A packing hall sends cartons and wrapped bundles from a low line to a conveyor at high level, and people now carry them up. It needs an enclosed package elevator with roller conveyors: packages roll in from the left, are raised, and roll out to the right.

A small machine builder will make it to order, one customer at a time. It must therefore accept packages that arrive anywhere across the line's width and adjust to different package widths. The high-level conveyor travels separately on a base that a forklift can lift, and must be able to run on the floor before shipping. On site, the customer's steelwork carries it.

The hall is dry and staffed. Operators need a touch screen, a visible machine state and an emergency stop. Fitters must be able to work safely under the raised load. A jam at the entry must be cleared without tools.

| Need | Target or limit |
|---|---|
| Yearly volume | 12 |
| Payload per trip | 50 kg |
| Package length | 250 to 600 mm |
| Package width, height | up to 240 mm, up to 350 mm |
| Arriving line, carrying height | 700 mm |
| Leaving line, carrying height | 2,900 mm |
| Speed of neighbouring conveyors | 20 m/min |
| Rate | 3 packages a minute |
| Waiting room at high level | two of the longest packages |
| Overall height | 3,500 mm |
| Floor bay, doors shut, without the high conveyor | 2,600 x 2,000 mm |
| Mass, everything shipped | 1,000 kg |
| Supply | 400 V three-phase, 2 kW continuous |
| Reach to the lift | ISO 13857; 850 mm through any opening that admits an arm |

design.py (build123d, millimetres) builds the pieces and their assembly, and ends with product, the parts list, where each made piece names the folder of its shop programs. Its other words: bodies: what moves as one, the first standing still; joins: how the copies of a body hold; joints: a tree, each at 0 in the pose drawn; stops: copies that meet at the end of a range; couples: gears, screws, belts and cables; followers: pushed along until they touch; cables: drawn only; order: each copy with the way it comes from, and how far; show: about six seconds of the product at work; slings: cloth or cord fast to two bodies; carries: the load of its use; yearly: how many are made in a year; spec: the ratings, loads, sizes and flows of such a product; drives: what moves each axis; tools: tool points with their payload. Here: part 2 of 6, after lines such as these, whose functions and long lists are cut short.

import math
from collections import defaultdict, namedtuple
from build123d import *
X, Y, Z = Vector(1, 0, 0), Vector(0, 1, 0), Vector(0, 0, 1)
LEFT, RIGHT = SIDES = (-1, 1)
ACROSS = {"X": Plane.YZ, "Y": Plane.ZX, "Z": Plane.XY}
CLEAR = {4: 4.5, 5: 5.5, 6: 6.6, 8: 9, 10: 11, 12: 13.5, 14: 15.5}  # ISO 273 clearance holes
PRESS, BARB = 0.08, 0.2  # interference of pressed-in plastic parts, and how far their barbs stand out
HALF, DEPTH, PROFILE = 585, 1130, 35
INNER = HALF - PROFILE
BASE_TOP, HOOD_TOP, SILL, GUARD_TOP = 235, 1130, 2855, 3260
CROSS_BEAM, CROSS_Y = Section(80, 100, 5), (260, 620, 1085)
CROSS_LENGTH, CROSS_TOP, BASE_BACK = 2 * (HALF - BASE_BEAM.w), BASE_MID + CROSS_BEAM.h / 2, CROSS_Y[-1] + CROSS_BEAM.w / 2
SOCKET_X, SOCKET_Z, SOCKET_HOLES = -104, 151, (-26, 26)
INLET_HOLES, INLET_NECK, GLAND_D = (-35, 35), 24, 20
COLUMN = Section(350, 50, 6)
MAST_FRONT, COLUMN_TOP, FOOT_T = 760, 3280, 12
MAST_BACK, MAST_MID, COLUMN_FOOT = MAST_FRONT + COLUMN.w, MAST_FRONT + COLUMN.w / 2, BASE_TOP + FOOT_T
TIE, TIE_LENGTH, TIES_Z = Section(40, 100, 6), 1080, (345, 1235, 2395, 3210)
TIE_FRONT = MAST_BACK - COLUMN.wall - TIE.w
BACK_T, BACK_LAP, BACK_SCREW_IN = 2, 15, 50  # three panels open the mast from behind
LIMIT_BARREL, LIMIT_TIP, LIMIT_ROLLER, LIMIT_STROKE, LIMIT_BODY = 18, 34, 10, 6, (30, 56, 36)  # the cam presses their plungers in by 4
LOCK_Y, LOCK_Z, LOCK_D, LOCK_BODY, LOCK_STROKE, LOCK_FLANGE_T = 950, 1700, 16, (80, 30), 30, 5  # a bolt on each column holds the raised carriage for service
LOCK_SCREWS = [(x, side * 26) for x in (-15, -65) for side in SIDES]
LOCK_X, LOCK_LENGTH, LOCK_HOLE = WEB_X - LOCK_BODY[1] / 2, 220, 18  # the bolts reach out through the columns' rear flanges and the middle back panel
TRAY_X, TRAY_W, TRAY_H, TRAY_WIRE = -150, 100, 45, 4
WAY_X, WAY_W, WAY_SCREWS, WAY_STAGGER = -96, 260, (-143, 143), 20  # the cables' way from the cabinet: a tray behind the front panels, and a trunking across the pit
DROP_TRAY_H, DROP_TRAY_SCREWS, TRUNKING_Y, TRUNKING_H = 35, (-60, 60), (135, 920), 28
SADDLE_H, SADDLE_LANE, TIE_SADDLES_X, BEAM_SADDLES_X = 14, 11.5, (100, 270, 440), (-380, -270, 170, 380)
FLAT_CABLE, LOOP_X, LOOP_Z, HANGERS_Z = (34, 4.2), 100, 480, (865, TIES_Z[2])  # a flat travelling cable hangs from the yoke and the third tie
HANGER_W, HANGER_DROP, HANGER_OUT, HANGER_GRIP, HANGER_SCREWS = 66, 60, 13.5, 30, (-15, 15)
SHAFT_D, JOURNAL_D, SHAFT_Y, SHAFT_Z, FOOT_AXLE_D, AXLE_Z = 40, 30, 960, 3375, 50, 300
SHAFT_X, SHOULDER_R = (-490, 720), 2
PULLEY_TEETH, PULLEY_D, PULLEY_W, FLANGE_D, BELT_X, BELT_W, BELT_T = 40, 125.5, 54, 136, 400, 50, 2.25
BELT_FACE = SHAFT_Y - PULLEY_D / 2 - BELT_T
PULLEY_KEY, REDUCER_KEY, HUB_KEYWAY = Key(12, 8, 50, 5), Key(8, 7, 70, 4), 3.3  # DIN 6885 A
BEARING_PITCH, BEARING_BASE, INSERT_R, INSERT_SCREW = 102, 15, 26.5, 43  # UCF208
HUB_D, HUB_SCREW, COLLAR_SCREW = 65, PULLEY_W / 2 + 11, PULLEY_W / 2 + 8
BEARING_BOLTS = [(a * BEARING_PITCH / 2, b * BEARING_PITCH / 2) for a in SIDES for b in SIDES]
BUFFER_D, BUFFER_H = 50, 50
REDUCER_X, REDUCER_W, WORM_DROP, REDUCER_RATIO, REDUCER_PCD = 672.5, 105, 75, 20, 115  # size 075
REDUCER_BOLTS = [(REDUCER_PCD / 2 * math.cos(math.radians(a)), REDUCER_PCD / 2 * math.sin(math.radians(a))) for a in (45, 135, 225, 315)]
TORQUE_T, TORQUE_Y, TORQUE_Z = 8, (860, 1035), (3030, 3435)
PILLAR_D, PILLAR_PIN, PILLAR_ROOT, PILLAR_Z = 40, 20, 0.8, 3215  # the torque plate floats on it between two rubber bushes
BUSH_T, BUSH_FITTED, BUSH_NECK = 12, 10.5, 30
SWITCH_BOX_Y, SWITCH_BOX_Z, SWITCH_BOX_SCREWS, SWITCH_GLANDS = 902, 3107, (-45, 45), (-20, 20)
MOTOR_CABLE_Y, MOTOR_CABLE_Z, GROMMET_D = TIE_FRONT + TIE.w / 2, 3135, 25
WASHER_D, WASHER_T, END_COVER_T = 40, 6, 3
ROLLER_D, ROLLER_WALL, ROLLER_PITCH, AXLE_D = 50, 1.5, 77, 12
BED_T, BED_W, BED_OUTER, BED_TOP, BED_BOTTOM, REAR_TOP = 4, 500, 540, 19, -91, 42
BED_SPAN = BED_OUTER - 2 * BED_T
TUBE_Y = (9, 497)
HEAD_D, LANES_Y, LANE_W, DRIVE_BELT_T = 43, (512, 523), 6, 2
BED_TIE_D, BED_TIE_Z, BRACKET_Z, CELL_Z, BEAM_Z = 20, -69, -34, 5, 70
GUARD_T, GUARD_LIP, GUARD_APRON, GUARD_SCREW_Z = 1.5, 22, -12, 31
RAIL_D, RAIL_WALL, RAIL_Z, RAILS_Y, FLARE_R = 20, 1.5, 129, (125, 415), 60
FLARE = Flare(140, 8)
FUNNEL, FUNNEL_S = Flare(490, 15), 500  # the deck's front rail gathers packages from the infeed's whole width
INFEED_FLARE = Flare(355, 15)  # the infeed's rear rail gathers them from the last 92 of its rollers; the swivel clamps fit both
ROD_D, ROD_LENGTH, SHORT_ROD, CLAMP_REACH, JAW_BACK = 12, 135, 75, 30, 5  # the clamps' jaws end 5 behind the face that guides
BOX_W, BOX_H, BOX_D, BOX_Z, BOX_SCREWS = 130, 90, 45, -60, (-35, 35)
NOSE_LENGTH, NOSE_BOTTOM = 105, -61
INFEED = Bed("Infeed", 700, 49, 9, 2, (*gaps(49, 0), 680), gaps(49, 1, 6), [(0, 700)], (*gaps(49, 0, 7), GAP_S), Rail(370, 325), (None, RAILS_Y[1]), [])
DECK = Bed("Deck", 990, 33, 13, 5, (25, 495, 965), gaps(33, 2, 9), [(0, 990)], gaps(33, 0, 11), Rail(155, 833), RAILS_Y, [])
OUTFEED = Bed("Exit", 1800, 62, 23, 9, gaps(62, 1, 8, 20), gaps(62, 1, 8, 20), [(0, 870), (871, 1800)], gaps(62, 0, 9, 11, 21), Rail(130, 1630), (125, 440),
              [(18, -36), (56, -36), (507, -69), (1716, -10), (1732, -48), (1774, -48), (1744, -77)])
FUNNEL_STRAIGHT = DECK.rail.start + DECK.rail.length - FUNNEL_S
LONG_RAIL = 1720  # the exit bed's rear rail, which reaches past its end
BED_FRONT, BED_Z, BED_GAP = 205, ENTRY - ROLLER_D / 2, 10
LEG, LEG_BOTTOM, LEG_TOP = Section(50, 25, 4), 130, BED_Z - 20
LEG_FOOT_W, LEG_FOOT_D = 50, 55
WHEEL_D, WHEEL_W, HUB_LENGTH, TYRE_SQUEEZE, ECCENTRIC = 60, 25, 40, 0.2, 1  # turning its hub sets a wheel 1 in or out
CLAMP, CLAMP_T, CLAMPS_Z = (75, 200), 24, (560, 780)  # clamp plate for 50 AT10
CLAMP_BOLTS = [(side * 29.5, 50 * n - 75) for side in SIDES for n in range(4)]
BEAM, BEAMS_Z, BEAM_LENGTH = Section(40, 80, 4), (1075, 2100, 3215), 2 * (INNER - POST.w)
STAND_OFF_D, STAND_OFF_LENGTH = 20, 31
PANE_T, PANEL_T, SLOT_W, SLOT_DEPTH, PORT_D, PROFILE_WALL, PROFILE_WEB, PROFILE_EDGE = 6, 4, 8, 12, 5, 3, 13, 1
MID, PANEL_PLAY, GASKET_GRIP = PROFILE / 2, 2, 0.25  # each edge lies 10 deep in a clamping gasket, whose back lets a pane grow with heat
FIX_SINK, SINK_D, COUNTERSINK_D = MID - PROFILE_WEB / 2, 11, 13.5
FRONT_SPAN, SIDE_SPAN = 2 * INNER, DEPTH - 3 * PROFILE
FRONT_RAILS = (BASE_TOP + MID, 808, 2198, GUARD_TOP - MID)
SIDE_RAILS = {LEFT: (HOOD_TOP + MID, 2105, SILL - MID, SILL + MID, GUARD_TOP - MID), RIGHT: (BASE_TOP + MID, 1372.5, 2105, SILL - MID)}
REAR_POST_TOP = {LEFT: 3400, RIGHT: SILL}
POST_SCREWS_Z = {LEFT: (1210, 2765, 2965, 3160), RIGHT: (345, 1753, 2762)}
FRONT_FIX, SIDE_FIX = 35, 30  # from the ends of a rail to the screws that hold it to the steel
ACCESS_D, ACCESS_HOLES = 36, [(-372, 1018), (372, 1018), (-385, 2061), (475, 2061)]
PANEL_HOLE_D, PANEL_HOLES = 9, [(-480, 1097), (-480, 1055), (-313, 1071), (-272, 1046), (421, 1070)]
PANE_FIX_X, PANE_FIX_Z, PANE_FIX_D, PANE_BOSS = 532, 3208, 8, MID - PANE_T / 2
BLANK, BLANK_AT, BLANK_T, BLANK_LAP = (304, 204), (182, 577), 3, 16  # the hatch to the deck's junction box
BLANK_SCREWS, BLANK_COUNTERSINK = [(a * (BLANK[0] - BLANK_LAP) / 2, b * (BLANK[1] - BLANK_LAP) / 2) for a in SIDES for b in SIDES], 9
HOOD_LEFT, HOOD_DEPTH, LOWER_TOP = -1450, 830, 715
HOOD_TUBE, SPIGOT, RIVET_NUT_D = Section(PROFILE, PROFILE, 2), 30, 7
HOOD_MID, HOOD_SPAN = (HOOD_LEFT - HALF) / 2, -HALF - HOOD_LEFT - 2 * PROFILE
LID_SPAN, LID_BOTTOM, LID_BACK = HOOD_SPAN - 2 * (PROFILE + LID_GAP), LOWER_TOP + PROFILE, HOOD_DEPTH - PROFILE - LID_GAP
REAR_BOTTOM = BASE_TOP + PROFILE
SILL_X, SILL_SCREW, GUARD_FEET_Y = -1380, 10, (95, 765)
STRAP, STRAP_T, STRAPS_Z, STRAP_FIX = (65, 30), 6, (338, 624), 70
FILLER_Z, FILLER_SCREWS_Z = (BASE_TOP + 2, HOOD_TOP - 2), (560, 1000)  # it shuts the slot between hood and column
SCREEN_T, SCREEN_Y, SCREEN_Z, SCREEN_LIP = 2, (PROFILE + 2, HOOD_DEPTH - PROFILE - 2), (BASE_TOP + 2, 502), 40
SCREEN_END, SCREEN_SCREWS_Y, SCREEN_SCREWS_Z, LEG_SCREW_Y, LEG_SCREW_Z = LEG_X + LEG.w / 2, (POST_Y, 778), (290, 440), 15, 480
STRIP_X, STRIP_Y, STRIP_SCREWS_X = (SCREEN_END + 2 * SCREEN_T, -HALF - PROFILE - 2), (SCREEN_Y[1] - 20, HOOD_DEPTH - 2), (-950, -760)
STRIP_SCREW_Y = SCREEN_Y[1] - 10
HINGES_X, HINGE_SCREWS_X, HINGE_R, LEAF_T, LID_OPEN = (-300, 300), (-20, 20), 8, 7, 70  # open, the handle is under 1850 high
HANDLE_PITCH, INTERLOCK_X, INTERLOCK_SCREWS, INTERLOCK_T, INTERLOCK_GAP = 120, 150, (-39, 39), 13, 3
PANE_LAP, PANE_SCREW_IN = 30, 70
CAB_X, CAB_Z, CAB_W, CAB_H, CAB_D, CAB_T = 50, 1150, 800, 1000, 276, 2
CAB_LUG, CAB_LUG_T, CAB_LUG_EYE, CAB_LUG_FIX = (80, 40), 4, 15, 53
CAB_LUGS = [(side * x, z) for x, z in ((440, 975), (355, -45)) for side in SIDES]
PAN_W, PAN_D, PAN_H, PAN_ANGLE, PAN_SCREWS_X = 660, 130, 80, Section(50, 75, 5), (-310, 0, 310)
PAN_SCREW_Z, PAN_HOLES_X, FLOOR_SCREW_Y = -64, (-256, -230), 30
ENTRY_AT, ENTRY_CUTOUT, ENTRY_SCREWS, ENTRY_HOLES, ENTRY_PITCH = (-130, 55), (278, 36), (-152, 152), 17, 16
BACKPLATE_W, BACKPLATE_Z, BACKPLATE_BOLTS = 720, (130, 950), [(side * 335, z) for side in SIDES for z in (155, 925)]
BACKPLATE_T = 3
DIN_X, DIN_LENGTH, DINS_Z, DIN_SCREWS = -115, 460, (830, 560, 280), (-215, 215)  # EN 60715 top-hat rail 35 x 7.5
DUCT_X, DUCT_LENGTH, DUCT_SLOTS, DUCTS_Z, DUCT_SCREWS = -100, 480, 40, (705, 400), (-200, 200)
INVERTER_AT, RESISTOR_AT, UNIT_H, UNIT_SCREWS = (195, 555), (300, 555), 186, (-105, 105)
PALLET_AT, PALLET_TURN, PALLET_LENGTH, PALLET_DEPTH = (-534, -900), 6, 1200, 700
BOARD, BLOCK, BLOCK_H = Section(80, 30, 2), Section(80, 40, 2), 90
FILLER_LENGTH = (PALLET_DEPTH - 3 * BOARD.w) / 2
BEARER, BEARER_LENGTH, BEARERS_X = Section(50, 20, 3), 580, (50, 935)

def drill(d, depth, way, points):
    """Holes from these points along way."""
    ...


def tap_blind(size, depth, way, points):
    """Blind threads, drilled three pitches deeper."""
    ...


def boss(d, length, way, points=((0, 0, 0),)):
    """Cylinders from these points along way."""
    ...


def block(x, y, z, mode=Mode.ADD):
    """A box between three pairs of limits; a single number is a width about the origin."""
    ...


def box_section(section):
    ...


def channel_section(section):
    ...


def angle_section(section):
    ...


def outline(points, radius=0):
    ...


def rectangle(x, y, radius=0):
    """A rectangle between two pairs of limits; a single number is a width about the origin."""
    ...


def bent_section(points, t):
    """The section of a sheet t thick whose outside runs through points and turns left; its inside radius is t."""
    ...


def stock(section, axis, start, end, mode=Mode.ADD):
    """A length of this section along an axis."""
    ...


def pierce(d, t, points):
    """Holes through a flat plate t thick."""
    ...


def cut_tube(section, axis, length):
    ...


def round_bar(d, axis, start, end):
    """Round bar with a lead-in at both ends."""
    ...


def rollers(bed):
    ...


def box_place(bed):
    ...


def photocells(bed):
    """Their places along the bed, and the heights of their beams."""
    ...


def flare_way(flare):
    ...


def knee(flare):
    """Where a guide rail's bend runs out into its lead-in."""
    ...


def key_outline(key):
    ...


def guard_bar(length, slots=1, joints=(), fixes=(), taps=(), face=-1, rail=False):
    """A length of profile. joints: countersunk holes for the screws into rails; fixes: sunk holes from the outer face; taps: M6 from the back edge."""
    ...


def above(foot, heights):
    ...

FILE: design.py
def make_right_front_post():
    return guard_bar(GUARD_TOP - BASE_TOP, joints=above(BASE_TOP, FRONT_RAILS), fixes=above(BASE_TOP, POST_SCREWS_Z[RIGHT]), face=1)


def make_front_edge_rail():
    return guard_bar(FRONT_SPAN, rail=True)


def make_front_bar():
    return guard_bar(FRONT_SPAN, 2, fixes=(FRONT_FIX, FRONT_SPAN - FRONT_FIX), rail=True)


def make_left_side_post():
    return guard_bar(GUARD_TOP - HOOD_TOP, joints=above(HOOD_TOP, SIDE_RAILS[LEFT]), taps=above(HOOD_TOP, POST_SCREWS_Z[LEFT]))


def make_left_rear_post():
    return guard_bar(REAR_POST_TOP[LEFT] - HOOD_TOP, joints=above(HOOD_TOP, SIDE_RAILS[LEFT]))


def make_right_side_post():
    return guard_bar(SILL - BASE_TOP, joints=above(BASE_TOP, SIDE_RAILS[RIGHT]), taps=above(BASE_TOP, POST_SCREWS_Z[RIGHT]))


def make_right_rear_post():
    return guard_bar(REAR_POST_TOP[RIGHT] - BASE_TOP, joints=above(BASE_TOP, SIDE_RAILS[RIGHT]))


def make_side_edge_rail():
    return guard_bar(SIDE_SPAN, rail=True)


def make_side_bar():
    return guard_bar(SIDE_SPAN, 2, fixes=(SIDE_FIX, SIDE_SPAN - SIDE_FIX), rail=True)


LOWER_RAILS = (BASE_TOP + MID, LOWER_TOP - MID)


def make_infeed_left_post():
    return guard_bar(LOWER_TOP - BASE_TOP, joints=above(BASE_TOP, LOWER_RAILS))


def make_infeed_right_post():
    return guard_bar(LOWER_TOP - BASE_TOP, joints=above(BASE_TOP, LOWER_RAILS), fixes=above(BASE_TOP, STRAPS_Z), face=1)


def make_infeed_top_rail():
    return guard_bar(HOOD_SPAN, fixes=(STRAP_FIX, HOOD_SPAN - STRAP_FIX), rail=True)


def make_infeed_bottom_rail():
    return guard_bar(HOOD_SPAN, fixes=(HOOD_MID + HOOD_SPAN / 2 - SILL_X,), rail=True)


PANELS = {  # span between the posts, the rails under and over it, thickness
    "Front pane": (FRONT_SPAN, *FRONT_RAILS[2:4], PANE_T), "Middle panel": (FRONT_SPAN, *FRONT_RAILS[1:3], PANEL_T), "Lower panel": (FRONT_SPAN, *FRONT_RAILS[0:2], PANEL_T),
    "Infeed panel": (HOOD_SPAN, *LOWER_RAILS, PANEL_T), "Side pane": (SIDE_SPAN, *SIDE_RAILS[RIGHT][2:4], PANE_T), "Right lower pane": (SIDE_SPAN, *SIDE_RAILS[RIGHT][0:2], PANE_T),
    "Left lower pane": (SIDE_SPAN, *SIDE_RAILS[LEFT][0:2], PANE_T), "Left top pane": (SIDE_SPAN, *SIDE_RAILS[LEFT][3:5], PANE_T)}
BITE = SLOT_DEPTH - PANEL_PLAY


def panel_foot(rail):
    return rail + MID - BITE


def opening(name, grow):
    """The clear opening of a panel's frame, made so much larger all round; its origin is the middle of the panel's foot."""
    span, lower, upper, _ = PANELS[name]
    return rectangle(span + 2 * grow, (BITE - grow, BITE + upper - lower - PROFILE + grow))


def panel(name):
    with BuildPart() as piece:
        stock(opening(name, BITE), "Z", 0, PANELS[name][3])
    return piece.part


def make_front_pane():
    with BuildPart() as piece:
        add(panel("Front pane"))
        pierce(PANE_FIX_D, PANE_T, [(side * PANE_FIX_X, PANE_FIX_Z - panel_foot(FRONT_RAILS[2])) for side in SIDES])
    return piece.part


def make_middle_panel():
    foot = panel_foot(FRONT_RAILS[1])
    with BuildPart() as piece:
        add(panel("Middle panel"))
        with BuildSketch():
            with Locations((CAB_X + ENTRY_AT[0], CAB_Z + ENTRY_AT[1] - foot)):
                RectangleRounded(ENTRY_CUTOUT[0] + 60, ENTRY_CUTOUT[1] + 30, 15)  # behind the cabinet's cable entry
        extrude(amount=PANEL_T, mode=Mode.SUBTRACT)
        pierce(ACCESS_D, PANEL_T, [(x, z - foot) for x, z in ACCESS_HOLES])
        pierce(PANEL_HOLE_D, PANEL_T, [(x, z - foot) for x, z in PANEL_HOLES])
        pierce(STAND_OFF_D + 4, PANEL_T, [(CAB_X + x, CAB_Z + z - foot) for x, z in CAB_LUGS])
    return piece.part


def make_lower_panel():
    x, y = BLANK_AT[0], BLANK_AT[1] - panel_foot(FRONT_RAILS[0])
    with BuildPart() as piece:
        add(panel("Lower panel"))
        stock(Pos(x, y) * rectangle(BLANK[0] - 2 * BLANK_LAP, BLANK[1] - 2 * BLANK_LAP, 5), "Z", 0, PANEL_T, Mode.SUBTRACT)
        pierce(4, PANEL_T, [(x + a, y + b) for a, b in BLANK_SCREWS])
    return piece.part


def make_blank():
    with BuildPart() as piece:
        stock(rectangle(*BLANK, 3), "Z", 0, BLANK_T)
        with Locations(*[(a, b, BLANK_T) for a, b in BLANK_SCREWS]):
            CounterSinkHole(CLEAR[4] / 2, BLANK_COUNTERSINK / 2, BLANK_T, 90)
    return piece.part


def make_infeed_panel():
    return panel("Infeed panel")


def make_side_pane():
    return panel("Side pane")


def make_right_lower_pane():
    return panel("Right lower pane")


def make_left_lower_pane():
    return panel("Left lower pane")


def make_left_top_pane():
    return panel("Left top pane")


# ================================================================ Infeed guard and hood

HOOD_UPRIGHT, LID_UPRIGHT, REAR_UPRIGHT = (HOOD_TOP - z - 2 * PROFILE for z in (LOWER_TOP, LID_BOTTOM, REAR_BOTTOM))
HOOD_SIDE, LID_SIDE = HOOD_DEPTH - 2 * PROFILE, LID_BACK - 2 * PROFILE
HINGE_SCREWS = [x + dx for x in HINGES_X for dx in HINGE_SCREWS_X]
STRAP_NUTS, INTERLOCK_NUTS = [side * (HOOD_SPAN / 2 - STRAP_FIX) for side in SIDES], [INTERLOCK_X + dx for dx in INTERLOCK_SCREWS]


def pane_screws(length):
    """Where a pane is screwed to a tube of this length, from the tube's middle."""
    return (-length / 2 + PANE_SCREW_IN, length / 2 - PANE_SCREW_IN)


def hood_tube(axis, length, nuts=(), screws=()):
    """A square tube about its middle. nuts: the outward way of a wall and the places of its rivet nuts;
    screws: the way from which the driver comes, and the places of screws that bear inside the far wall."""
    with BuildPart() as piece:
        stock(box_section(HOOD_TUBE), axis, -length / 2, length / 2)
        for holes, d, depth in ((nuts, RIVET_NUT_D, HOOD_TUBE.wall), (screws, SINK_D, HOOD_TUBE.wall), (screws, CLEAR[6], PROFILE)):
            if holes:
                drill(d, depth, -holes[0], [tuple(holes[0] * MID + ACROSS[axis].z_dir * s) for s in holes[1]])
    return piece.part


def make_hood_front_rail():
    return hood_tube("X", HOOD_SPAN, (Y, STRAP_NUTS + INTERLOCK_NUTS))


def make_hood_upright():
    return hood_tube("Z", HOOD_UPRIGHT)


def make_hood_side_rail():
    return hood_tube("Y", HOOD_SIDE)


def make_hood_rear_rail():
    return hood_tube("X", HOOD_SPAN, (Z, HINGE_SCREWS))


def make_hood_rear_upright():
    return hood_tube("Z", REAR_UPRIGHT, (Y, pane_screws(REAR_UPRIGHT)), (-X, above((REAR_BOTTOM + HOOD_TOP) / 2, FILLER_SCREWS_Z)))


def make_hood_low_rail():
    return hood_tube("X", HOOD_SPAN, screws=(Z, [SILL_X + SILL_SCREW - HOOD_MID]))


def make_lid_front_rail():
    return hood_tube("X", LID_SPAN, (Y, INTERLOCK_NUTS), (Y, [side * HANDLE_PITCH / 2 for side in SIDES]))


def make_lid_upright():
    return hood_tube("Z", LID_UPRIGHT, (Y, pane_screws(LID_UPRIGHT)))


def make_lid_side_rail():
    return hood_tube("Y", LID_SIDE, (Z, pane_screws(LID_SIDE)))


def make_lid_rear_rail():
    return hood_tube("X", LID_SPAN, (Z, HINGE_SCREWS))


def clear_pane(span, tube_length, shape):
    """A pane screwed to two tubes that stand span apart; its origin lies midway between them."""
    with BuildPart() as piece:
        stock(shape, "Z", 0, PANEL_T)
        pierce(CLEAR[6], PANEL_T, [(side * (span / 2 + MID), s) for side in SIDES for s in pane_screws(tube_length)])
    return piece.part


def make_lid_front_pane():
    """Its upper corners are notched round the side rails."""
    wide, narrow, end = LID_SPAN / 2 + PANE_LAP, LID_SPAN / 2 - 1, LID_UPRIGHT / 2
    right = [(wide, -end - 4), (wide, end - 1), (narrow, end - 1), (narrow, end + PROFILE)]
    return clear_pane(LID_SPAN, LID_UPRIGHT, outline(right + [(-x, y) for x, y in right[::-1]], 4))


def make_lid_top_pane():
    return clear_pane(LID_SPAN, LID_SIDE, rectangle(LID_SPAN + 2 * PANE_LAP, LID_SIDE))


def make_rear_pane():
    return clear_pane(HOOD_SPAN, REAR_UPRIGHT, rectangle(HOOD_SPAN + 2 * PANE_LAP, REAR_UPRIGHT + 2 * PANE_LAP - 10))


def make_guard_sill():
    with BuildPart() as piece:
        block(PROFILE, (PROFILE, HOOD_DEPTH), PROFILE)
        drill(12, PROFILE, Z, [(0, y, -MID) for y in GUARD_FEET_Y])
        drill(6, PROFILE, -Z, [(SILL_SCREW, HOOD_DEPTH - MID, MID)])
        tap_blind(6, 16, Y, [(0, PROFILE, 0)])
    return piece.part


def make_strap():
    with BuildPart() as piece:
        stock(rectangle((-STRAP[1] / 2, STRAP[0] - STRAP[1] / 2), STRAP[1], 3), "Z", 0, STRAP_T)
        pierce(6, STRAP_T, [(0, 0)])
        pierce(CLEAR[6], STRAP_T, [(PROFILE, 0)])
    return piece.part


def make_hood_filler():
    low, high = FILLER_Z
    with BuildPart() as piece:
        block(PROFILE, PROFILE, (0, high - low))
        drill(CLEAR[6], PROFILE, X, [(-MID, 0, z) for z in above(low, FILLER_SCREWS_Z)])
    return piece.part


def make_pit_screen():
    """Its origin is on the left face of the tower's steel posts, at the screen's top; its lip lies against the infeed's legs."""
    t, (low, top), end = SCREEN_T, SCREEN_Z, SCREEN_END + INNER
    with BuildPart() as piece:
        stock(bent_section([(-SCREEN_LIP, end), (0, end), (0, 0), (low - top, 0)], t), "Y", *SCREEN_Y)
        drill(CLEAR[6], t, -X, [(0, y, z - top) for y in SCREEN_SCREWS_Y for z in SCREEN_SCREWS_Z])
        drill(CLEAR[5], t, X, [(end, y, LEG_SCREW_Z - top) for y in (BED_FRONT - LEG_SCREW_Y, BED_FRONT + BED_OUTER + LEG_SCREW_Y)])
        drill(4, t, -Z, [(x + INNER, STRIP_SCREW_Y, 0) for x in STRIP_SCREWS_X])
    return piece.part


def make_screen_strip():
    """Closes the screen to the rear pane once the guard stands."""
    with BuildPart() as piece:
        stock(rectangle(tuple(x + INNER for x in STRIP_X), STRIP_Y, 3), "Z", 0, SCREEN_T)
        pierce(CLEAR[4], SCREEN_T, [(x + INNER, STRIP_SCREW_Y) for x in STRIP_SCREWS_X])
    return piece.part


# ================================================================ Roller beds


def bed_plate(bed, front):
    top, low = BED_TOP if front else REAR_TOP, BED_BOTTOM
    corners = [(0, low), (bed.length, low), (bed.length, top), (0, top)]
    brackets = bed.brackets if bed.rails_y[not front] else ()
    if bed is OUTFEED:  # the end toward the tower is cut back
        corners[0:1] = [(0, NOSE_BOTTOM), (NOSE_LENGTH, NOSE_BOTTOM), (NOSE_LENGTH, low)]
    with BuildPart() as piece:
        stock(outline(corners, 2), "Z", 0, BED_T)
        pierce(CLEAR[8], BED_T, [(s, 0) for s in rollers(bed)] + [(s, BED_TIE_Z) for s in bed.ties] + [(s, BRACKET_Z) for s in brackets] + bed.spare)
        if bed is INFEED:
            pierce(CLEAR[8], BED_T, [(bed.ties[0], BRACKET_Z)])  # second bolt of the leg
        if front:
            pierce(12.5, BED_T, [(rollers(bed)[bed.motor], 0)])
            pierce(4, BED_T, [(box_place(bed) + dx, BOX_Z) for dx in BOX_SCREWS] + [(s, CELL_Z) for s, _ in photocells(bed)])
        else:
            pierce(4, BED_T, [(s, GUARD_SCREW_Z) for s in bed.screws])
    return piece.part


def make_infeed_front_plate():
    return bed_plate(INFEED, True)


def make_infeed_rear_plate():
    return bed_plate(INFEED, False)


def make_deck_front_plate():
    return bed_plate(DECK, True)


def make_deck_rear_plate():
    return bed_plate(DECK, False)


def make_exit_front_plate():
    return bed_plate(OUTFEED, True)


def make_exit_rear_plate():
    return bed_plate(OUTFEED, False)


def belt_guard(bed, number=0):
    """Covers the belts along the rear plate; the rollers pass through the arches of its apron."""
    (start, end), t = bed.guards[number], GUARD_T
    top, outer, apron, arch = REAR_TOP + 2 * t, BED_OUTER - BED_W + t, -t, ROLLER_D + 4
    under = [s - start for s in rollers(bed) if start < s < end]
    with BuildPart() as piece:
        stock(bent_section([(outer, GUARD_LIP), (outer, top), (apron, top), (apron, GUARD_APRON)], t), "X", 0, end - start)
        drill(arch, t, Y, [(s, apron, 0) for s in under])
        for s in under:
            block((s - arch / 2, s + arch / 2), (apron, 0), (GUARD_APRON, 0), Mode.SUBTRACT)
        drill(CLEAR[4], t, -Y, [(s - start, outer, GUARD_SCREW_Z) for s in bed.screws if start < s < end])
    return piece.part


def make_infeed_belt_guard():
    return belt_guard(INFEED)


def make_deck_belt_guard():
    return belt_guard(DECK)


def make_exit_belt_guard():
    """The exit bed's guard is in two lengths, to go into the brake"""
    return belt_guard(OUTFEED)


def make_exit_end_guard():
    return belt_guard(OUTFEED, 1)


def make_roller_tube():
    length = TUBE_Y[1] - TUBE_Y[0]
    with BuildPart() as piece:
        boss(ROLLER_D, length, Z)
        drill(ROLLER_D - 2 * ROLLER_WALL, length, Z, [(0, 0, 0)])
    return piece.part


def tapped_bar(d, length, both=True):
    with BuildPart() as piece:
        add(round_bar(d, "Z", 0, length))
        tap_blind(8, 20, Z, [(0, 0, 0)])
        if both:
            tap_blind(8, 20, -Z, [(0, 0, length)])
    return piece.part


def make_roller_axle():
    return tapped_bar(AXLE_D, BED_SPAN)


def make_bed_tie():
    return tapped_bar(BED_TIE_D, BED_SPAN)


def make_rail_rod():
    return tapped_bar(ROD_D, ROD_LENGTH, both=False)


def make_short_rod():
    return tapped_bar(ROD_D, SHORT_ROD, both=False)


def guide_rail(length, flare=FLARE):
    """Straight along +x; its lead-in flares toward -y behind the origin."""
    with BuildPart() as piece:
        with BuildLine() as path:
            Line((length, 0), (0, 0))
            TangentArc((0, 0), knee(flare), tangent=(-1, 0))
            Line(knee(flare), knee(flare) + flare_way(flare) * flare.length)
        with BuildSketch(Plane.YZ.offset(length)):
            Circle(RAIL_D / 2)
            Circle(RAIL_D / 2 - RAIL_WALL, mode=Mode.SUBTRACT)
        sweep(path=path.wire())
    return piece.part


def make_infeed_rail():
    return guide_rail(INFEED.rail.length, INFEED_FLARE)


def make_deck_rail():
    return guide_rail(DECK.rail.length)


def make_deck_front_rail():
    return guide_rail(FUNNEL_STRAIGHT, FUNNEL)


def make_exit_rail():
    return guide_rail(OUTFEED.rail.length)


def make_exit_rear_rail():
    return guide_rail(LONG_RAIL)


def make_leg():
    with BuildPart() as piece:
        stock(channel_section(LEG), "Z", 0, LEG_TOP - LEG_BOTTOM)
        drill(CLEAR[8], LEG.wall, Y, [(0, 0, BED_Z + z - LEG_BOTTOM) for z in (BED_TIE_Z, BRACKET_Z)])
        drill(5, LEG.w, X, [(-LEG.w / 2, LEG_SCREW_Y, LEG_SCREW_Z - LEG_BOTTOM)])
    return piece.part


def make_leg_sole():
    with BuildPart() as piece:
        stock(rectangle(LEG_FOOT_W + 10, (-5, LEG_FOOT_D - 5), 3), "Z", -FOOT_T, 0)
        drill(12, FOOT_T, -Z, [(0, LEG.h + 5, 0)])
    return piece.part


# ================================================================ Control cabinet


def pan(w, h, depth):
    """A sheet about the origin with its four edges bent up; the corners stay open."""
    t = CAB_T
    stock(bent_section([(-h / 2, depth), (-h / 2, 0), (h / 2, 0), (h / 2, depth)], t), "X", 2 * t - w / 2, w / 2 - 2 * t)
    stock(bent_section([(depth, w / 2), (0, w / 2), (0, -w / 2), (depth, -w / 2)], t), "Y", 2 * t - h / 2, h / 2 - 2 * t)


def make_cabinet_lug():
    with BuildPart() as piece:
        stock(rectangle((CAB_LUG_EYE - CAB_LUG[0], CAB_LUG_EYE), CAB_LUG[1], 6), "Z", 0, CAB_LUG_T)
        pierce(CLEAR[8], CAB_LUG_T, [(0, 0), (-CAB_LUG_FIX, 0)])
    return piece.part


def make_cabinet_bracket():
    with BuildPart() as piece:
        pan(PAN_W, PAN_D, PAN_H)
        drill(CLEAR[5], CAB_T, Y, [(x, -PAN_D / 2, PAN_H + PAN_SCREW_Z) for x in PAN_SCREWS_X])
        drill(PANEL_HOLE_D, CAB_T, Y, [(x, -PAN_D / 2, PAN_H + PAN_SCREW_Z) for x in PAN_HOLES_X])
    return piece.part


def make_bracket_angle():
    with BuildPart() as piece:
        stock(angle_section(PAN_ANGLE), "X", -PAN_W / 2 + 8, PAN_W / 2 - 8)
        drill(5, PAN_ANGLE.wall, Y, [(x, 0, -PAN_SCREW_Z) for x in PAN_SCREWS_X])
        pierce(5, PAN_ANGLE.wall, [(x, FLOOR_SCREW_Y) for x in PAN_SCREWS_X])
    return piece.part


BACKPLATE_SCREWS = ([(DIN_X + dx, z) for z in DINS_Z for dx in DIN_SCREWS], [(DUCT_X + dx, z) for z in DUCTS_Z for dx in DUCT_SCREWS],
                    [(x, z + dz) for x, z in (INVERTER_AT, RESISTOR_AT) for dz in UNIT_SCREWS])


def make_backplate():
    with BuildPart() as piece:
        stock(rectangle(BACKPLATE_W, BACKPLATE_Z, 5), "Z", 0, BACKPLATE_T)
        pierce(CLEAR[8], BACKPLATE_T, BACKPLATE_BOLTS)
        pierce(4, BACKPLATE_T, [p for row in BACKPLATE_SCREWS for p in row])
    return piece.part


# ================================================================ Pallet


def make_pallet_board():
    return cut_tube(BOARD, "X", PALLET_LENGTH)


def make_pallet_filler():
    return cut_tube(BOARD, "X", FILLER_LENGTH)


def make_pallet_block():
    return cut_tube(BLOCK, "Z", BLOCK_H)


def make_pallet_bearer():
    with BuildPart() as piece:
        stock(channel_section(BEARER), "Z", 0, BEARER_LENGTH)
    return piece.part


# ================================================================ Standard parts

CAP_HEAD = {4: (7, 3), 5: (8.5, 4), 6: (10, 5), 8: (13, 6), 10: (16, 8)}  # ISO 4762: head, key
BUTTON_HEAD = {4: (7.6, 2.2, 2.5), 5: (9.5, 2.75, 3), 6: (10.5, 3.3, 4), 8: (14, 4.4, 5)}  # ISO 7380: head, height, key
HEXAGON = {5: (8, 3.5, 4.7), 6: (10, 4, 5.2), 8: (13, 5.3, 6.8), 10: (16, 6.4, 8.4), 12: (18, 7.5, 10.8), 14: (21, 8.8, 12.8), 16: (24, 10, 14.8)}  # flats, ISO 4017 head, ISO 4032 nut


def hexagon(flats, start, end, mode=Mode.ADD, axis="Z"):
    with BuildSketch() as sketch:
        RegularPolygon(flats / 2, 6, major_radius=False)
    stock(sketch.sketch, axis, start, end, mode)


def turned(points, axis=Axis.Z, mode=Mode.ADD):
    """Revolves an outline of (radius, place along the axis)."""
    radial = Z if axis == Axis.X else X
    revolve(Plane((0, 0, 0), x_dir=radial, z_dir=radial.cross(axis.direction)) * outline(points), axis, mode=mode)


def make_cap_screw(d, length):
    head, key = CAP_HEAD[d]
    with BuildPart() as piece:
        boss(d, length, -Z)
        boss(head, d, Z)
        hexagon(key, 0.45 * d, d, Mode.SUBTRACT)
    return piece.part


def make_button_screw(d, length):
    head, height, key = BUTTON_HEAD[d]
    with BuildPart() as piece:
        turned([(0, -length), (d / 2, -length), (d / 2, 0), (head / 2, 0), (head / 2, 0.2 * height), (0.35 * d, height), (0, height)])
        hexagon(key, 0.4 * height, height, Mode.SUBTRACT)
    return piece.part


def make_sunk_screw(d, length):
    head = 2.24 * d  # ISO 10642
    with BuildPart() as piece:
        turned([(0, -length), (d / 2, -length), (d / 2, (d - head) / 2), (head / 2, 0), (0, 0)])
        hexagon(CAP_HEAD[d][1] - 1, -0.4 * d, 0, Mode.SUBTRACT)
    return piece.part


def make_bolt(d, length):
    with BuildPart() as piece:
        boss(d, length, -Z)
        hexagon(HEXAGON[d][0], 0, HEXAGON[d][1])
    return piece.part


def ring_nut(d, flats, height):
    with BuildPart() as piece:
        hexagon(flats, 0, height)
        pierce(d, height, [(0, 0)])
    return piece.part


def make_nut(d):
    return ring_nut(d, HEXAGON[d][0], HEXAGON[d][2])


def make_panel_nut():
    return ring_nut(22, 27, 5)


def make_sensor_nut():
    return ring_nut(12, 17, 4)


def make_rivet_nut():
    """Its origin is its flush head. Drawn without the bulge that setting raises behind the wall"""
    with BuildPart() as piece:
        boss(RIVET_NUT_D + PRESS, 11, -Z)
        drill(5, 11, -Z, [(0, 0, 0)])
    return piece.part


def make_key(key):
    with BuildPart() as piece:
        stock(key_outline(key), "Z", 0, key.h)
    return piece.part


FEET = {"Base foot": (16, 100, 150), "Guard foot": (12, 90, 285), "Leg foot": (12, 90, 165)}  # thread, dish, height


def make_levelling_foot(d, dish, height):
    """Its rim has two holes for floor anchors."""
    r, rim = dish / 2, 16
    with BuildPart() as piece:
        turned([(0, 0), (r, 0), (r, 4), (r - rim, 4), (r - rim - 3, 14), (20, 22), (d, 28), (d / 2, 29), (d / 2, height), (0, height)])
        hexagon(d + 5, 29, 39)
        pierce(CLEAR[8], 4, [(side * (r - rim / 2), 0) for side in SIDES])
    return piece.part


def make_buffer():
    with BuildPart() as piece:
        boss(BUFFER_D, BUFFER_H, Z)
        fillet(piece.edges().sort_by(Axis.Z)[-1], 5)
        boss(8, 10, -Z)
    return piece.part


# ================================================================ Bought units of the lift


def keyed_bore(d, key, start, end):
    """An H7 bore along x, with a DIN 6885 keyway on top."""
    drill(d, end - start, X, [(start, 0, 0)])
    block((start, end), key.w, (0, d / 2 + HUB_KEYWAY), Mode.SUBTRACT)


def toothed_rim():
    half = PULLEY_W / 2
    with BuildSketch() as teeth:
        Circle(PULLEY_D / 2)
        with PolarLocations(PULLEY_D / 2, PULLEY_TEETH):
            Rectangle(5, 5.6, mode=Mode.SUBTRACT)
    stock(teeth.sketch, "X", -half, half)
    boss(FLANGE_D, 2, X, [(-half - 2, 0, 0), (half, 0, 0)])

def make_drive_pulley():
    half = PULLEY_W / 2
    with BuildPart() as piece:
        toothed_rim()
        boss(HUB_D, 18, X, [(half + 2, 0, 0)])
        keyed_bore(SHAFT_D, PULLEY_KEY, -half - 2, half + 20)
        drill(8, HUB_D / 2, Y, [(HUB_SCREW, 0, 0)])
    return piece.part


def make_set_screw(d, length):
    with BuildPart() as piece:
        boss(d, length, -Z)
        hexagon(d / 2, -d / 3, 0, Mode.SUBTRACT)
    return piece.part


def make_idler_pulley():
    with BuildPart() as piece:
        toothed_rim()
        drill(72.1, PULLEY_W + 4, X, [(-PULLEY_W / 2 - 2, 0, 0)])
        drill(80.1, 10.1, X, [(-5.05, 0, 0)])
    return piece.part


def make_idler_hub():
    with BuildPart() as piece:
        boss(72, PULLEY_W + 4, X, [(-PULLEY_W / 2 - 2, 0, 0)])
        boss(80, 10, X, [(-5, 0, 0)])
        boss(HUB_D, PULLEY_W + 28, X, [(-PULLEY_W / 2 - 14, 0, 0)])  # locking collars
        drill(FOOT_AXLE_D, PULLEY_W + 28, X, [(-PULLEY_W / 2 - 14, 0, 0)])
        drill(6, HUB_D / 2, Y, [(COLLAR_SCREW, 0, 0)])
    return piece.part


def belt_loop(centres, d, t):
    with BuildSketch() as loop:
        with Locations((centres / 2, 0)):
            SlotCenterToCenter(centres, d + 2 * t)
            SlotCenterToCenter(centres, d, mode=Mode.SUBTRACT)
    return loop.sketch


def make_lift_belt():
    """An open length whose ends lie in the two clamps; drawn as the closed loop of its back, without the teeth"""
    with BuildPart() as piece:
        stock(belt_loop(SHAFT_Z - AXLE_Z, PULLEY_D, BELT_T), "Z", -BELT_W / 2, BELT_W / 2)
    return piece.part


def make_belt_clamp():
    """Its teeth, which take the belt's pull, are drawn as a plain groove"""
    with BuildPart() as piece:
        block(*CLAMP, (0, CLAMP_T))
        block(BELT_W + 0.5, CLAMP[1], (0, BELT_T), Mode.SUBTRACT)
        pierce(CLEAR[8], CLAMP_T, CLAMP_BOLTS)
    return piece.part


def make_bearing_housing():
    r = INSERT_R + 0.1
    with BuildPart() as piece:
        stock(rectangle(130, 130, 14), "Z", 0, BEARING_BASE)
        turned([(0, 0), (54, 0), (54, BEARING_BASE), (49, 36), (0, 36)])
        turned([(0, 0), (r, 0), (r, 10.4), (40.05, 10.4), (40.05, 31.6), (r, 31.6), (r, 36), (0, 36)], mode=Mode.SUBTRACT)
        pierce(16, BEARING_BASE, BEARING_BOLTS)
    return piece.part


def make_bearing_insert():
    r = INSERT_R
    with BuildPart() as piece:
        turned([(SHAFT_D / 2, 2), (r, 2), (r, 10.5), (40, 10.5), (40, 31.5), (r, 31.5), (r, 51), (SHAFT_D / 2, 51)])
        drill(8, r + 1, X, [(0, 0, INSERT_SCREW)])
    return piece.part


def make_guide_wheel():
    top = HUB_LENGTH - 1
    with BuildPart() as piece:
        boss(WHEEL_D, WHEEL_W, -Z, [(0, 0, top)])
        chamfer(piece.edges().filter_by(GeomType.CIRCLE), 1.5)
        turned([(0, 0), (10.05, 0), (10.05, 19.95), (15.05, 19.95), (15.05, 33.05), (10.05, 33.05), (10.05, top), (0, top)], mode=Mode.SUBTRACT)
    return piece.part


def make_wheel_hub():
    with BuildPart() as piece:
        turned([(0, 0), (10, 0), (10, 20), (15, 20), (15, 33), (10, 33), (10, HUB_LENGTH), (0, HUB_LENGTH)])
        hexagon(22, 0, 10)
        drill(10, 20, Z, [(0, ECCENTRIC, 0)])
    return piece.part


# The reducer's origin is the middle of its hollow shaft; that of the motor's parts lies under it, on the worm's axis
CASE_REACH, CASE_DROP, WORM_D, WORM_WHEEL_D = 86, 119, 36, 113
MOTOR_Y, MOTOR_D, FAN_Y, FAN_D = (115, 330), 150, (315, 440), 172


def make_reducer_case():
    half, reach = REDUCER_W / 2, CASE_REACH
    with BuildPart() as piece:
        stock(rectangle((-reach + 10, reach - 6), (-CASE_DROP + 8, reach - 16), 22), "X", -half + 8, half - 8)
        for side in SIDES:  # the two rims that form its feet
            stock(rectangle(2 * reach, (-CASE_DROP, reach), 8), "X", *sorted((side * (half - 26), side * (half - 4))))
            drill(11, 14, Y, [(side * (half - 15), -reach, z) for z in (-45, 65)])
            drill(11, 14, -Z, [(side * (half - 15), y, reach) for y in (-60, 60)])
        for x in (-18, -9, 0, 9, 18):  # cooling ribs
            stock(rectangle((-reach + 4, reach - 4), (40, reach - 3), 14), "X", x - 1.5, x + 1.5)
            block((x - 1.5, x + 1.5), (-reach + 8, reach - 8), (-CASE_DROP + 2, -CASE_DROP + 20))
        boss(140, REDUCER_W, X, [(-half, 0, 0)])
        boss(80, MOTOR_Y[0] - 12 - 70, Y, [(0, 70, -WORM_DROP)])
        boss(160, 12, -Y, [(0, MOTOR_Y[0], -WORM_DROP)])
        drill(WORM_WHEEL_D + 6, 50, X, [(-25, 0, 0)])
        drill(45.1, REDUCER_W, X, [(-half, 0, 0)])
        drill(WORM_D + 8, 100, Y, [(0, -50, -WORM_DROP)])
        drill(25.1, MOTOR_Y[0] + 68, Y, [(0, -68, -WORM_DROP)])
        for side in SIDES:
            drill(8, 16, -side * X, [(side * half, a, b) for a, b in REDUCER_BOLTS])
    return piece.part


def make_worm_wheel():
    half = REDUCER_W / 2
    with BuildPart() as piece:
        boss(45, REDUCER_W, X, [(-half, 0, 0)])
        boss(60, 49.9, X, [(-24.95, 0, 0)])
        boss(WORM_WHEEL_D, 30, X, [(-15, 0, 0)])
        keyed_bore(JOURNAL_D, REDUCER_KEY, -half, half)
        turned([(0, -half), (JOURNAL_D / 2 + SHOULDER_R, -half), (JOURNAL_D / 2, SHOULDER_R - half), (0, SHOULDER_R - half)], Axis.X, Mode.SUBTRACT)
    return piece.part


def make_end_cover():
    """Covers the turning end of the reducer's hollow shaft."""
    t = END_COVER_T
    with BuildPart() as piece:
        turned([(44, 0), (67, 0), (67, t), (46, t), (43, 19), (0, 19), (0, 17), (41, 17)])
        pierce(CLEAR[8], t, REDUCER_BOLTS)
    return piece.part


def make_torque_bush():
    """Its origin is the face of its collar that lies on the torque plate."""
    with BuildPart() as piece:
        boss(PILLAR_D, BUSH_T, Z)
        boss(BUSH_NECK, TORQUE_T / 2, -Z)
        drill(PILLAR_PIN, BUSH_T + TORQUE_T, -Z, [(0, 0, BUSH_T)])
    return piece.part


def make_motor_rotor():
    """Worm, rotor, brake disc and fan on one axis."""
    end = FAN_Y[1] - 12
    with BuildPart() as piece:
        turned([(0, -66), (12.5, -66), (12.5, -49.9), (WORM_D / 2, -49.9), (WORM_D / 2, 49.9), (12.5, 49.9), (12.5, 165), (38, 165), (38, 285), (12.5, 285),
                (12.5, 334), (50, 334), (50, 342), (12.5, 342), (12.5, 395), (70, 400), (70, end), (0, end)], Axis.Y)
    return piece.part


def make_motor_stator():
    front, back = MOTOR_Y
    with BuildPart() as piece:
        with BuildSketch() as ribs:
            Circle(MOTOR_D / 2 - 8)
            with PolarLocations(MOTOR_D / 2 - 5, 24):
                Rectangle(14, 3)
        stock(ribs.sketch, "Y", front + 25, FAN_Y[0] - 5)
        turned([(0, front), (80, front), (80, front + 10), (68, front + 14), (68, FAN_Y[0]), (FAN_D / 2 - 2, FAN_Y[0]), (FAN_D / 2 - 2, back), (0, back)], Axis.Y)
        stock(rectangle((175, 295), (-50, 70), 10), "X", 60, 118)  # terminal box and its lid
        stock(rectangle((165, 305), (-60, 80), 12), "X", 118, 152)
        boss(24, 22, -Y, [(95, 175, z) for z in (-20, 40)])
        drill(25.1, back - front, Y, [(0, front, 0)])
        drill(77, 150, Y, [(0, 150, 0)])
    return piece.part


def make_motor_brake():
    with BuildPart() as piece:
        turned([(52, MOTOR_Y[1]), (64, MOTOR_Y[1]), (64, 385), (14, 385), (14, 342.3), (52, 342.3)], Axis.Y)
    return piece.part


def make_fan_cover():
    (front, back), r = FAN_Y, FAN_D / 2
    with BuildPart() as piece:
        boss(FAN_D, back - front, Y, [(0, front, 0)])
        fillet(piece.edges().filter_by(GeomType.CIRCLE).sort_by(Axis.Y)[-1], 12)
        turned([(0, front), (r - 2, front), (r - 2, back - 12), (r - 12, back - 2), (0, back - 2)], Axis.Y, Mode.SUBTRACT)
        for z, w in ((-50, 70), (-30, 110), (-10, 130), (10, 130), (30, 110), (50, 70)):
            block(w, (back - 2, back), (z - 4, z + 4), Mode.SUBTRACT)
    return piece.part


def make_local_isolator():
    with BuildPart() as piece:
        stock(rectangle(84, 125, 5), "Z", 0, 36)
        for side in SIDES:
            boss(20, 16, side * Y, [(x, side * 62.5, 18) for x in SWITCH_GLANDS])
        drill(6, 14, Z, [(0, y, 0) for y in SWITCH_BOX_SCREWS])
    return piece.part


def make_isolator_plate():
    with BuildPart() as piece:
        stock(rectangle(74, 76, 6), "Z", 0, 10)
    return piece.part


def make_isolator_knob():
    with BuildPart() as piece:
        turned([(0, 0), (31, 0), (29, 12), (0, 12)])
        stock(rectangle(56, 13, 5), "Z", 12, 28)
    return piece.part


def make_proximity_switch():
    """Its origin is its sensing face."""
    with BuildPart() as piece:
        boss(12, 52, -Z)
        boss(10, 8, -Z, [(0, 0, -52)])
    return piece.part


def make_limit_switch():
    """Its origin is the shoulder behind its threaded barrel."""
    w, h, depth = LIMIT_BODY
    with BuildPart() as piece:
        stock(rectangle(w, h, 3), "Z", -depth, 0)
        boss(12, LIMIT_BARREL, Z)
        drill(8.1, LIMIT_BARREL + LIMIT_STROKE, -Z, [(0, 0, LIMIT_BARREL)])
    return piece.part


def make_limit_plunger():
    """Its roller is drawn in one with it"""
    axle = LIMIT_TIP - LIMIT_ROLLER / 2
    with BuildPart() as piece:
        boss(8, axle - 2, Z)
        boss(LIMIT_ROLLER, 4, X, [(-2, 0, axle)])
    return piece.part


def make_lock_body():
    """Its origin is on the column's web, under the mouth; the bolt shoots along x."""
    length, side = LOCK_BODY
    with BuildPart() as piece:
        stock(rectangle((-length, 0), 70, 4), "Z", 0, LOCK_FLANGE_T)
        block((-length, 0), side, (0, side))
        drill(LOCK_D + 0.2, length, -X, [(0, 0, side / 2)])
        pierce(CLEAR[6], LOCK_FLANGE_T, LOCK_SCREWS)
    return piece.part


def make_lock_bolt():
    length, height = LOCK_LENGTH, LOCK_BODY[1] / 2
    with BuildPart() as piece:
        boss(LOCK_D, length, -X, [(0, 0, height)])
        chamfer(piece.edges().filter_by(GeomType.CIRCLE), 2)
        boss(10, 60, Z, [(12 - length, 0, height)])  # handle
        drill(7, 2 * LOCK_D, Z, [(LOCK_Y - MAST_BACK - BACK_T - 5, 0, height - LOCK_D)])  # for a padlock, just behind the back panel
    return piece.part


def wire_tray(w, h, floor, start, end, first_hoop):
    """Wires along z, at these places in its floor and along both rims, with a hoop every 100; it is open toward -y."""
    wire = TRAY_WIRE
    for x, y in (*((x, 0) for x in floor), (-w / 2, wire - h), (w / 2, wire - h)):
        block((x - wire / 2, x + wire / 2), (y - wire, y), (start, end))
    with BuildSketch(mode=Mode.PRIVATE) as hoop:
        add(rectangle(w + wire, (-h, 0)))
        add(rectangle(w - wire, (-h, -wire)), mode=Mode.SUBTRACT)
    add([Solid.extrude(Pos(0, 0, z) * hoop.face(), Z * wire) for z in range(first_hoop, int(end) - wire, 100)])


def make_cable_tray():
    fixes = above(TIES_Z[0], TIES_Z)
    with BuildPart() as piece:
        wire_tray(TRAY_W, TRAY_H, (-20, 20), -15, fixes[-1] + 15, 30)
        for z in fixes:  # fixing plates
            block(40, (-2, 0), (z - 12, z + 12))
        drill(CLEAR[6], TRAY_WIRE, -Y, [(0, 0, z) for z in fixes])
    return piece.part


def make_drop_tray():
    """Its origin is at its foot; two soles reach to the first cross beam."""
    fix, reach = BEAMS_Z[0] - CROSS_TOP, PROFILE + BEAM.w - CROSS_Y[0] + WAY_STAGGER
    with BuildPart() as piece:
        wire_tray(WAY_W, DROP_TRAY_H, [x + dx for x in DROP_TRAY_SCREWS for dx in (-20, 20)], 0, fix + BEAM.h / 2, 75)
        for x in DROP_TRAY_SCREWS:  # fixing plates
            block((x - 20, x + 20), (-2, 0), (fix - 12, fix + 12))
        drill(CLEAR[6], TRAY_WIRE, -Y, [(x, 0, fix) for x in DROP_TRAY_SCREWS])
        for x in WAY_SCREWS:
            block((x - 12, x + 12), (reach - 12, 0), (0, TRAY_WIRE))
        pierce(CLEAR[6], TRAY_WIRE, [(x, reach) for x in WAY_SCREWS])
    return piece.part


TRUNKING_SCREWS = [(x, y) for x in WAY_SCREWS for y in (CROSS_Y[0] + WAY_STAGGER, CROSS_Y[1] - WAY_STAGGER, CROSS_Y[1] + WAY_STAGGER)]


def make_trunking():
    """Drawn in one with its lid"""
    with BuildPart() as piece:
        for x, y in TRUNKING_SCREWS:  # fixing lugs
            block((x - 14, x + 14), (y - 12, y + 12), (0, 2))
        block(WAY_W, TRUNKING_Y, (0, TRUNKING_H))
        block(WAY_W - 2, TRUNKING_Y, (1, TRUNKING_H - 1), Mode.SUBTRACT)
        pierce(CLEAR[6], 2, TRUNKING_SCREWS)
    return piece.part


def make_cable_saddle():
    with BuildPart() as piece:
        block(14, 40, (0, SADDLE_H))
        for side in SIDES:
            block(14, (side * (SADDLE_LANE - 5.5), side * (SADDLE_LANE + 5.5)), (0, 11), Mode.SUBTRACT)
        pierce(CLEAR[5], SADDLE_H, [(0, 0)])
    return piece.part


def make_cable_hanger():
    """It clamps the flat cable from below and joins it to a round one from above; its origin lies between its screws."""
    (w, t), end = FLAT_CABLE, HANGER_GRIP - HANGER_DROP
    with BuildPart() as piece:
        block(HANGER_W, (-HANGER_DROP, 15), (0, 4))
        block(HANGER_W, (-HANGER_DROP, -15), (0, 2 * HANGER_OUT))
        block(w, (-HANGER_DROP, end), (HANGER_OUT - t / 2, HANGER_OUT + t / 2), Mode.SUBTRACT)
        drill(9, HANGER_DROP, Y, [(0, end, HANGER_OUT)])
        pierce(CLEAR[6], 4, [(dx, 0) for dx in HANGER_SCREWS])
    return piece.part


STRANDS_Y, STRAND_ENDS_Z = (BELT_FACE + HANGER_OUT, TIE_FRONT - HANGER_OUT), above(HANGER_DROP - HANGER_GRIP, HANGERS_Z)


def make_travelling_cable():
    """Its origin is the centre of its loop, which rises at half the lift's speed."""
    (w, t), r = FLAT_CABLE, (STRANDS_Y[1] - STRANDS_Y[0]) / 2
    with BuildPart() as piece:
        with BuildSketch(mode=Mode.PRIVATE) as loop:
            Circle(r + t / 2)
            Circle(r - t / 2, mode=Mode.SUBTRACT)
            add(rectangle(4 * r, (0, 2 * r)), mode=Mode.SUBTRACT)
            add([Pos(side * r, 0) * rectangle(t, (0, end)) for side, end in zip(SIDES, above(LOOP_Z, STRAND_ENDS_Z))])
        stock(loop.sketch, "X", -w / 2, w / 2)
    return piece.part


def make_grommet():
    with BuildPart() as piece:
        turned([(10, -3), (12, -3), (13.2, 0), (GROMMET_D / 2, 0), (GROMMET_D / 2, COLUMN.wall), (15, COLUMN.wall), (15, COLUMN.wall + 2), (10, COLUMN.wall + 2)])
    return piece.part


def make_supply_inlet():
    """Its IEC 60309 shroud points away from the beam, so that the coupler and a hand go round it."""
    with BuildPart() as piece:
        stock(rectangle(90, 76, 6), "Z", 0, 45)
        boss(56, 50, Z, [(0, 0, 45)])
        drill(48, 36, -Z, [(0, 0, 95)])
        boss(INLET_NECK, CROSS_BEAM.wall + 3, -Z)
        drill(14, 30, -Z, [(0, 0, 20)])
        pierce(CLEAR[5], 6, [(x, 0) for x in INLET_HOLES])
        drill(11, 39, Z, [(x, 0, 6) for x in INLET_HOLES])
    return piece.part


def make_supply_gland():
    with BuildPart() as piece:
        turned([(0, -8), (GLAND_D / 2, -8), (GLAND_D / 2, 8), (12, 8), (12, 20), (9, 24), (0, 24)])
        hexagon(24, 0, 5)
        drill(12.5, 32, -Z, [(0, 0, 24)])
    return piece.part


SOCKET_DROP, SOCKET_DEPTH, PLUG_LENGTH = 25, 40, 55


def make_bed_socket():
    """Its outlet points down."""
    with BuildPart() as piece:
        stock(rectangle(40, (-SOCKET_DROP, 45), 5), "Z", 0, SOCKET_DEPTH)
        stock(rectangle(68, 24, 5), "Z", 0, 6)
        boss(23, 10, -Y, [(0, -SOCKET_DROP, SOCKET_DEPTH / 2)])
        pierce(CLEAR[5], 6, [(x, 0) for x in SOCKET_HOLES])
    return piece.part


def make_bed_plug():
    with BuildPart() as piece:
        turned([(0, 10), (11.5, 10), (11.5, 0), (13.5, 0), (13.5, 18), (12, 20), (12, 45), (9, PLUG_LENGTH), (0, PLUG_LENGTH)])
    return piece.part


def make_socket_cap():
    with BuildPart() as piece:
        turned([(0, 10), (11.5, 10), (11.5, 0), (13.5, 0), (13.5, 11), (12.5, 12), (0, 12)])
    return piece.part


RING_T, RING_TAIL = 1, (0, 22, 3)


def make_lock_washer():
    """Drawn pressed flat."""
    with BuildPart() as piece:
        boss(15, RING_T, Z)
        pierce(8.4, RING_T, [(0, 0)])
    return piece.part


def make_ring_terminal():
    with BuildPart() as piece:
        boss(14, RING_T, Z)
        block(6, (0, 14), (0, RING_T))
        boss(5.6, 10, -Y, [RING_TAIL])
        pierce(8.4, RING_T, [(0, 0)])
    return piece.part


# ================================================================ Bought parts of the roller beds; rollers lie along y, as in the bed

BORE_R, SLEEVE_Y = ROLLER_D / 2 - ROLLER_WALL, (BED_T, BED_OUTER - BED_T)
SEAT_R, SLEEVE_R, END_PLAY = BORE_R + PRESS / 2, AXLE_D / 2 + 0.05, 0.5
PLAIN_RACE, DRIVE_RACE = TUBE_Y[0] + 4, SLEEVE_Y[1] - 22  # where the 9 mm wide bearings begin


def race(r, start, play=0.0):
    return [(r + play, start - play), (14 + play, start - play), (14 + play, start + 9 + play), (r + play, start + 9 + play)]


def barbs(r, start, way, pitch=5):
    """Two saw-tooth rings on a spigot, from its shoulder toward its tip."""
    return [point for s in (start + way * pitch, start + way * 2 * pitch) for point in ((r, s), (r + BARB, s), (r, s + way * 2))]


def head_outline():
    """A roller's drive head from the tube's end outward, with two lanes for ribbed belts."""
    r, points = HEAD_D / 2, [(ROLLER_D / 2, TUBE_Y[1]), (ROLLER_D / 2, TUBE_Y[1] + 7), (HEAD_D / 2 + 2, TUBE_Y[1] + 9)]
    for y in LANES_Y:
        points += [(r + 2, y - 0.5), (r, y - 0.5), (r, y + LANE_W + 0.5), (r + 2, y + LANE_W + 0.5)]
    return points + [(r + 2, SLEEVE_Y[1] - 3), (9.05, SLEEVE_Y[1] - 3)]


def make_bearing_cap():
    y = TUBE_Y[0]
    with BuildPart() as piece:
        turned([(9.05, y - 2), (ROLLER_D / 2 - 1, y - 2), (ROLLER_D / 2, y), (SEAT_R, y), *barbs(SEAT_R, y, 1), (SEAT_R, y + 19), (BORE_R - 1, y + 20), (9.05, y + 20), *race(9, PLAIN_RACE, 0.05)[::-1]], Axis.Y)
    return piece.part


def make_cap_sleeve():
    with BuildPart() as piece:
        turned([(SLEEVE_R, BED_T + END_PLAY), (9, BED_T + END_PLAY), *race(9, PLAIN_RACE), (9, TUBE_Y[0] + 20), (SLEEVE_R, TUBE_Y[0] + 20)], Axis.Y)
    return piece.part


def make_drive_head():
    y = TUBE_Y[1]
    with BuildPart() as piece:
        turned([(9.05, y - 20), (BORE_R - 1, y - 20), (SEAT_R, y - 19), *barbs(SEAT_R, y, -1)[::-1], (SEAT_R, y), *head_outline(), *race(9, DRIVE_RACE, 0.05)[::-1]], Axis.Y)
    return piece.part


def make_head_sleeve():
    with BuildPart() as piece:
        turned([(SLEEVE_R, DRIVE_RACE - 6), (9, DRIVE_RACE - 6), *race(9, DRIVE_RACE), (9, SLEEVE_Y[1]), (SLEEVE_R, SLEEVE_Y[1])], Axis.Y)
    return piece.part


def make_motor_roller():
    y = TUBE_Y[0]
    with BuildPart() as piece:
        turned([(9.05, y - 2), (ROLLER_D / 2 - 1, y - 2), (ROLLER_D / 2, y), *head_outline(), *race(9, DRIVE_RACE, 0.05)[::-1], (9.05, TUBE_Y[1] - 20), (BORE_R, TUBE_Y[1] - 20),
                (BORE_R, y + 20), (9.05, y + 20), *race(9, PLAIN_RACE, 0.05)[::-1]], Axis.Y)
    return piece.part


def make_roller_motor():
    """The fixed axle with motor and planetary gear; its lead leaves through the M12 stud."""
    with BuildPart() as piece:
        turned([(0, -14), (6, -14), (6, SLEEVE_Y[0]), (9, SLEEVE_Y[0]), *race(9, PLAIN_RACE), (9, 45), (21, 45), (21, 200), (18, 200), (18, 270), (9, 270),
                *race(9, DRIVE_RACE), (9, SLEEVE_Y[1]), (0, SLEEVE_Y[1])], Axis.Y)
        drill(8, 20, -Y, [(0, SLEEVE_Y[1], 0)])
    return piece.part


def make_roller_belt():
    with BuildPart() as piece:
        stock(belt_loop(ROLLER_PITCH, HEAD_D, DRIVE_BELT_T), "Z", -LANE_W, 0)
    return piece.part


ROD_Z = RAIL_Z - BRACKET_Z


def make_rail_bracket():
    """Its origin is its bolt hole, on the plate's face; it leans out toward -y."""
    with BuildPart() as piece:
        stock(outline([(0, -15), (0, 20), (-12, 45), (-12, ROD_Z), (-38, ROD_Z), (-38, 52), (-10, 17), (-10, -15)]), "X", -20, 20)
        boss(40, 26, -Y, [(0, -12, ROD_Z)])
        block(28, (-38, -20), (62, ROD_Z - 26), Mode.SUBTRACT)
        drill(CLEAR[8], 10, -Y, [(0, 0, 0)])
        drill(ROD_D + 0.2, 26, -Y, [(0, -12, ROD_Z)])
        drill(8, 40, X, [(-20, -25, ROD_Z)])
    return piece.part


def make_clamp_lever():
    """Its origin is the tip of its screw."""
    with BuildPart() as piece:
        boss(8, 18, Z)
        boss(18, 18, Z, [(0, 0, 18)])
        stock(outline([(24, -4), (36, 4), (52, -52), (44, -55)], 2), "Y", -6, 6)
    return piece.part


def open_jaw(length):
    """Bores a clip for the rail, along x, and opens it toward +y, so that nothing of it stands in the lane."""
    drill(RAIL_D, length, X, [(-length / 2, 0, 0)])
    block(length, (RAIL_D / 2 - JAW_BACK, RAIL_D), 2 * RAIL_D, Mode.SUBTRACT)


def make_rail_clamp(swivel=0):
    """Drawn without the split and the pinch screw that close its jaws on the rail"""
    with BuildPart() as piece:
        boss(16, CLAMP_REACH, -Y)
        boss(8, 14, -Y, [(0, -CLAMP_REACH, 0)])
        with Locations(Rot(Z=swivel)):
            boss(RAIL_D + 7, 18, X, [(-9, 0, 0)])
            open_jaw(40)
    return piece.part


def make_rail_plug():
    r, seat = RAIL_D / 2, RAIL_D / 2 - RAIL_WALL + PRESS / 2
    with BuildPart() as piece:
        turned([(0, -10), (seat - 1, -10), (seat, -9), *barbs(seat, 0, -1, 3)[::-1], (seat, 0), (r, 0), (r - 1, 2), (0, 2)])
    return piece.part


BOX_LID_SCREWS = [(a * (BOX_W / 2 - 8), b * (BOX_H / 2 - 8)) for a in SIDES for b in SIDES]
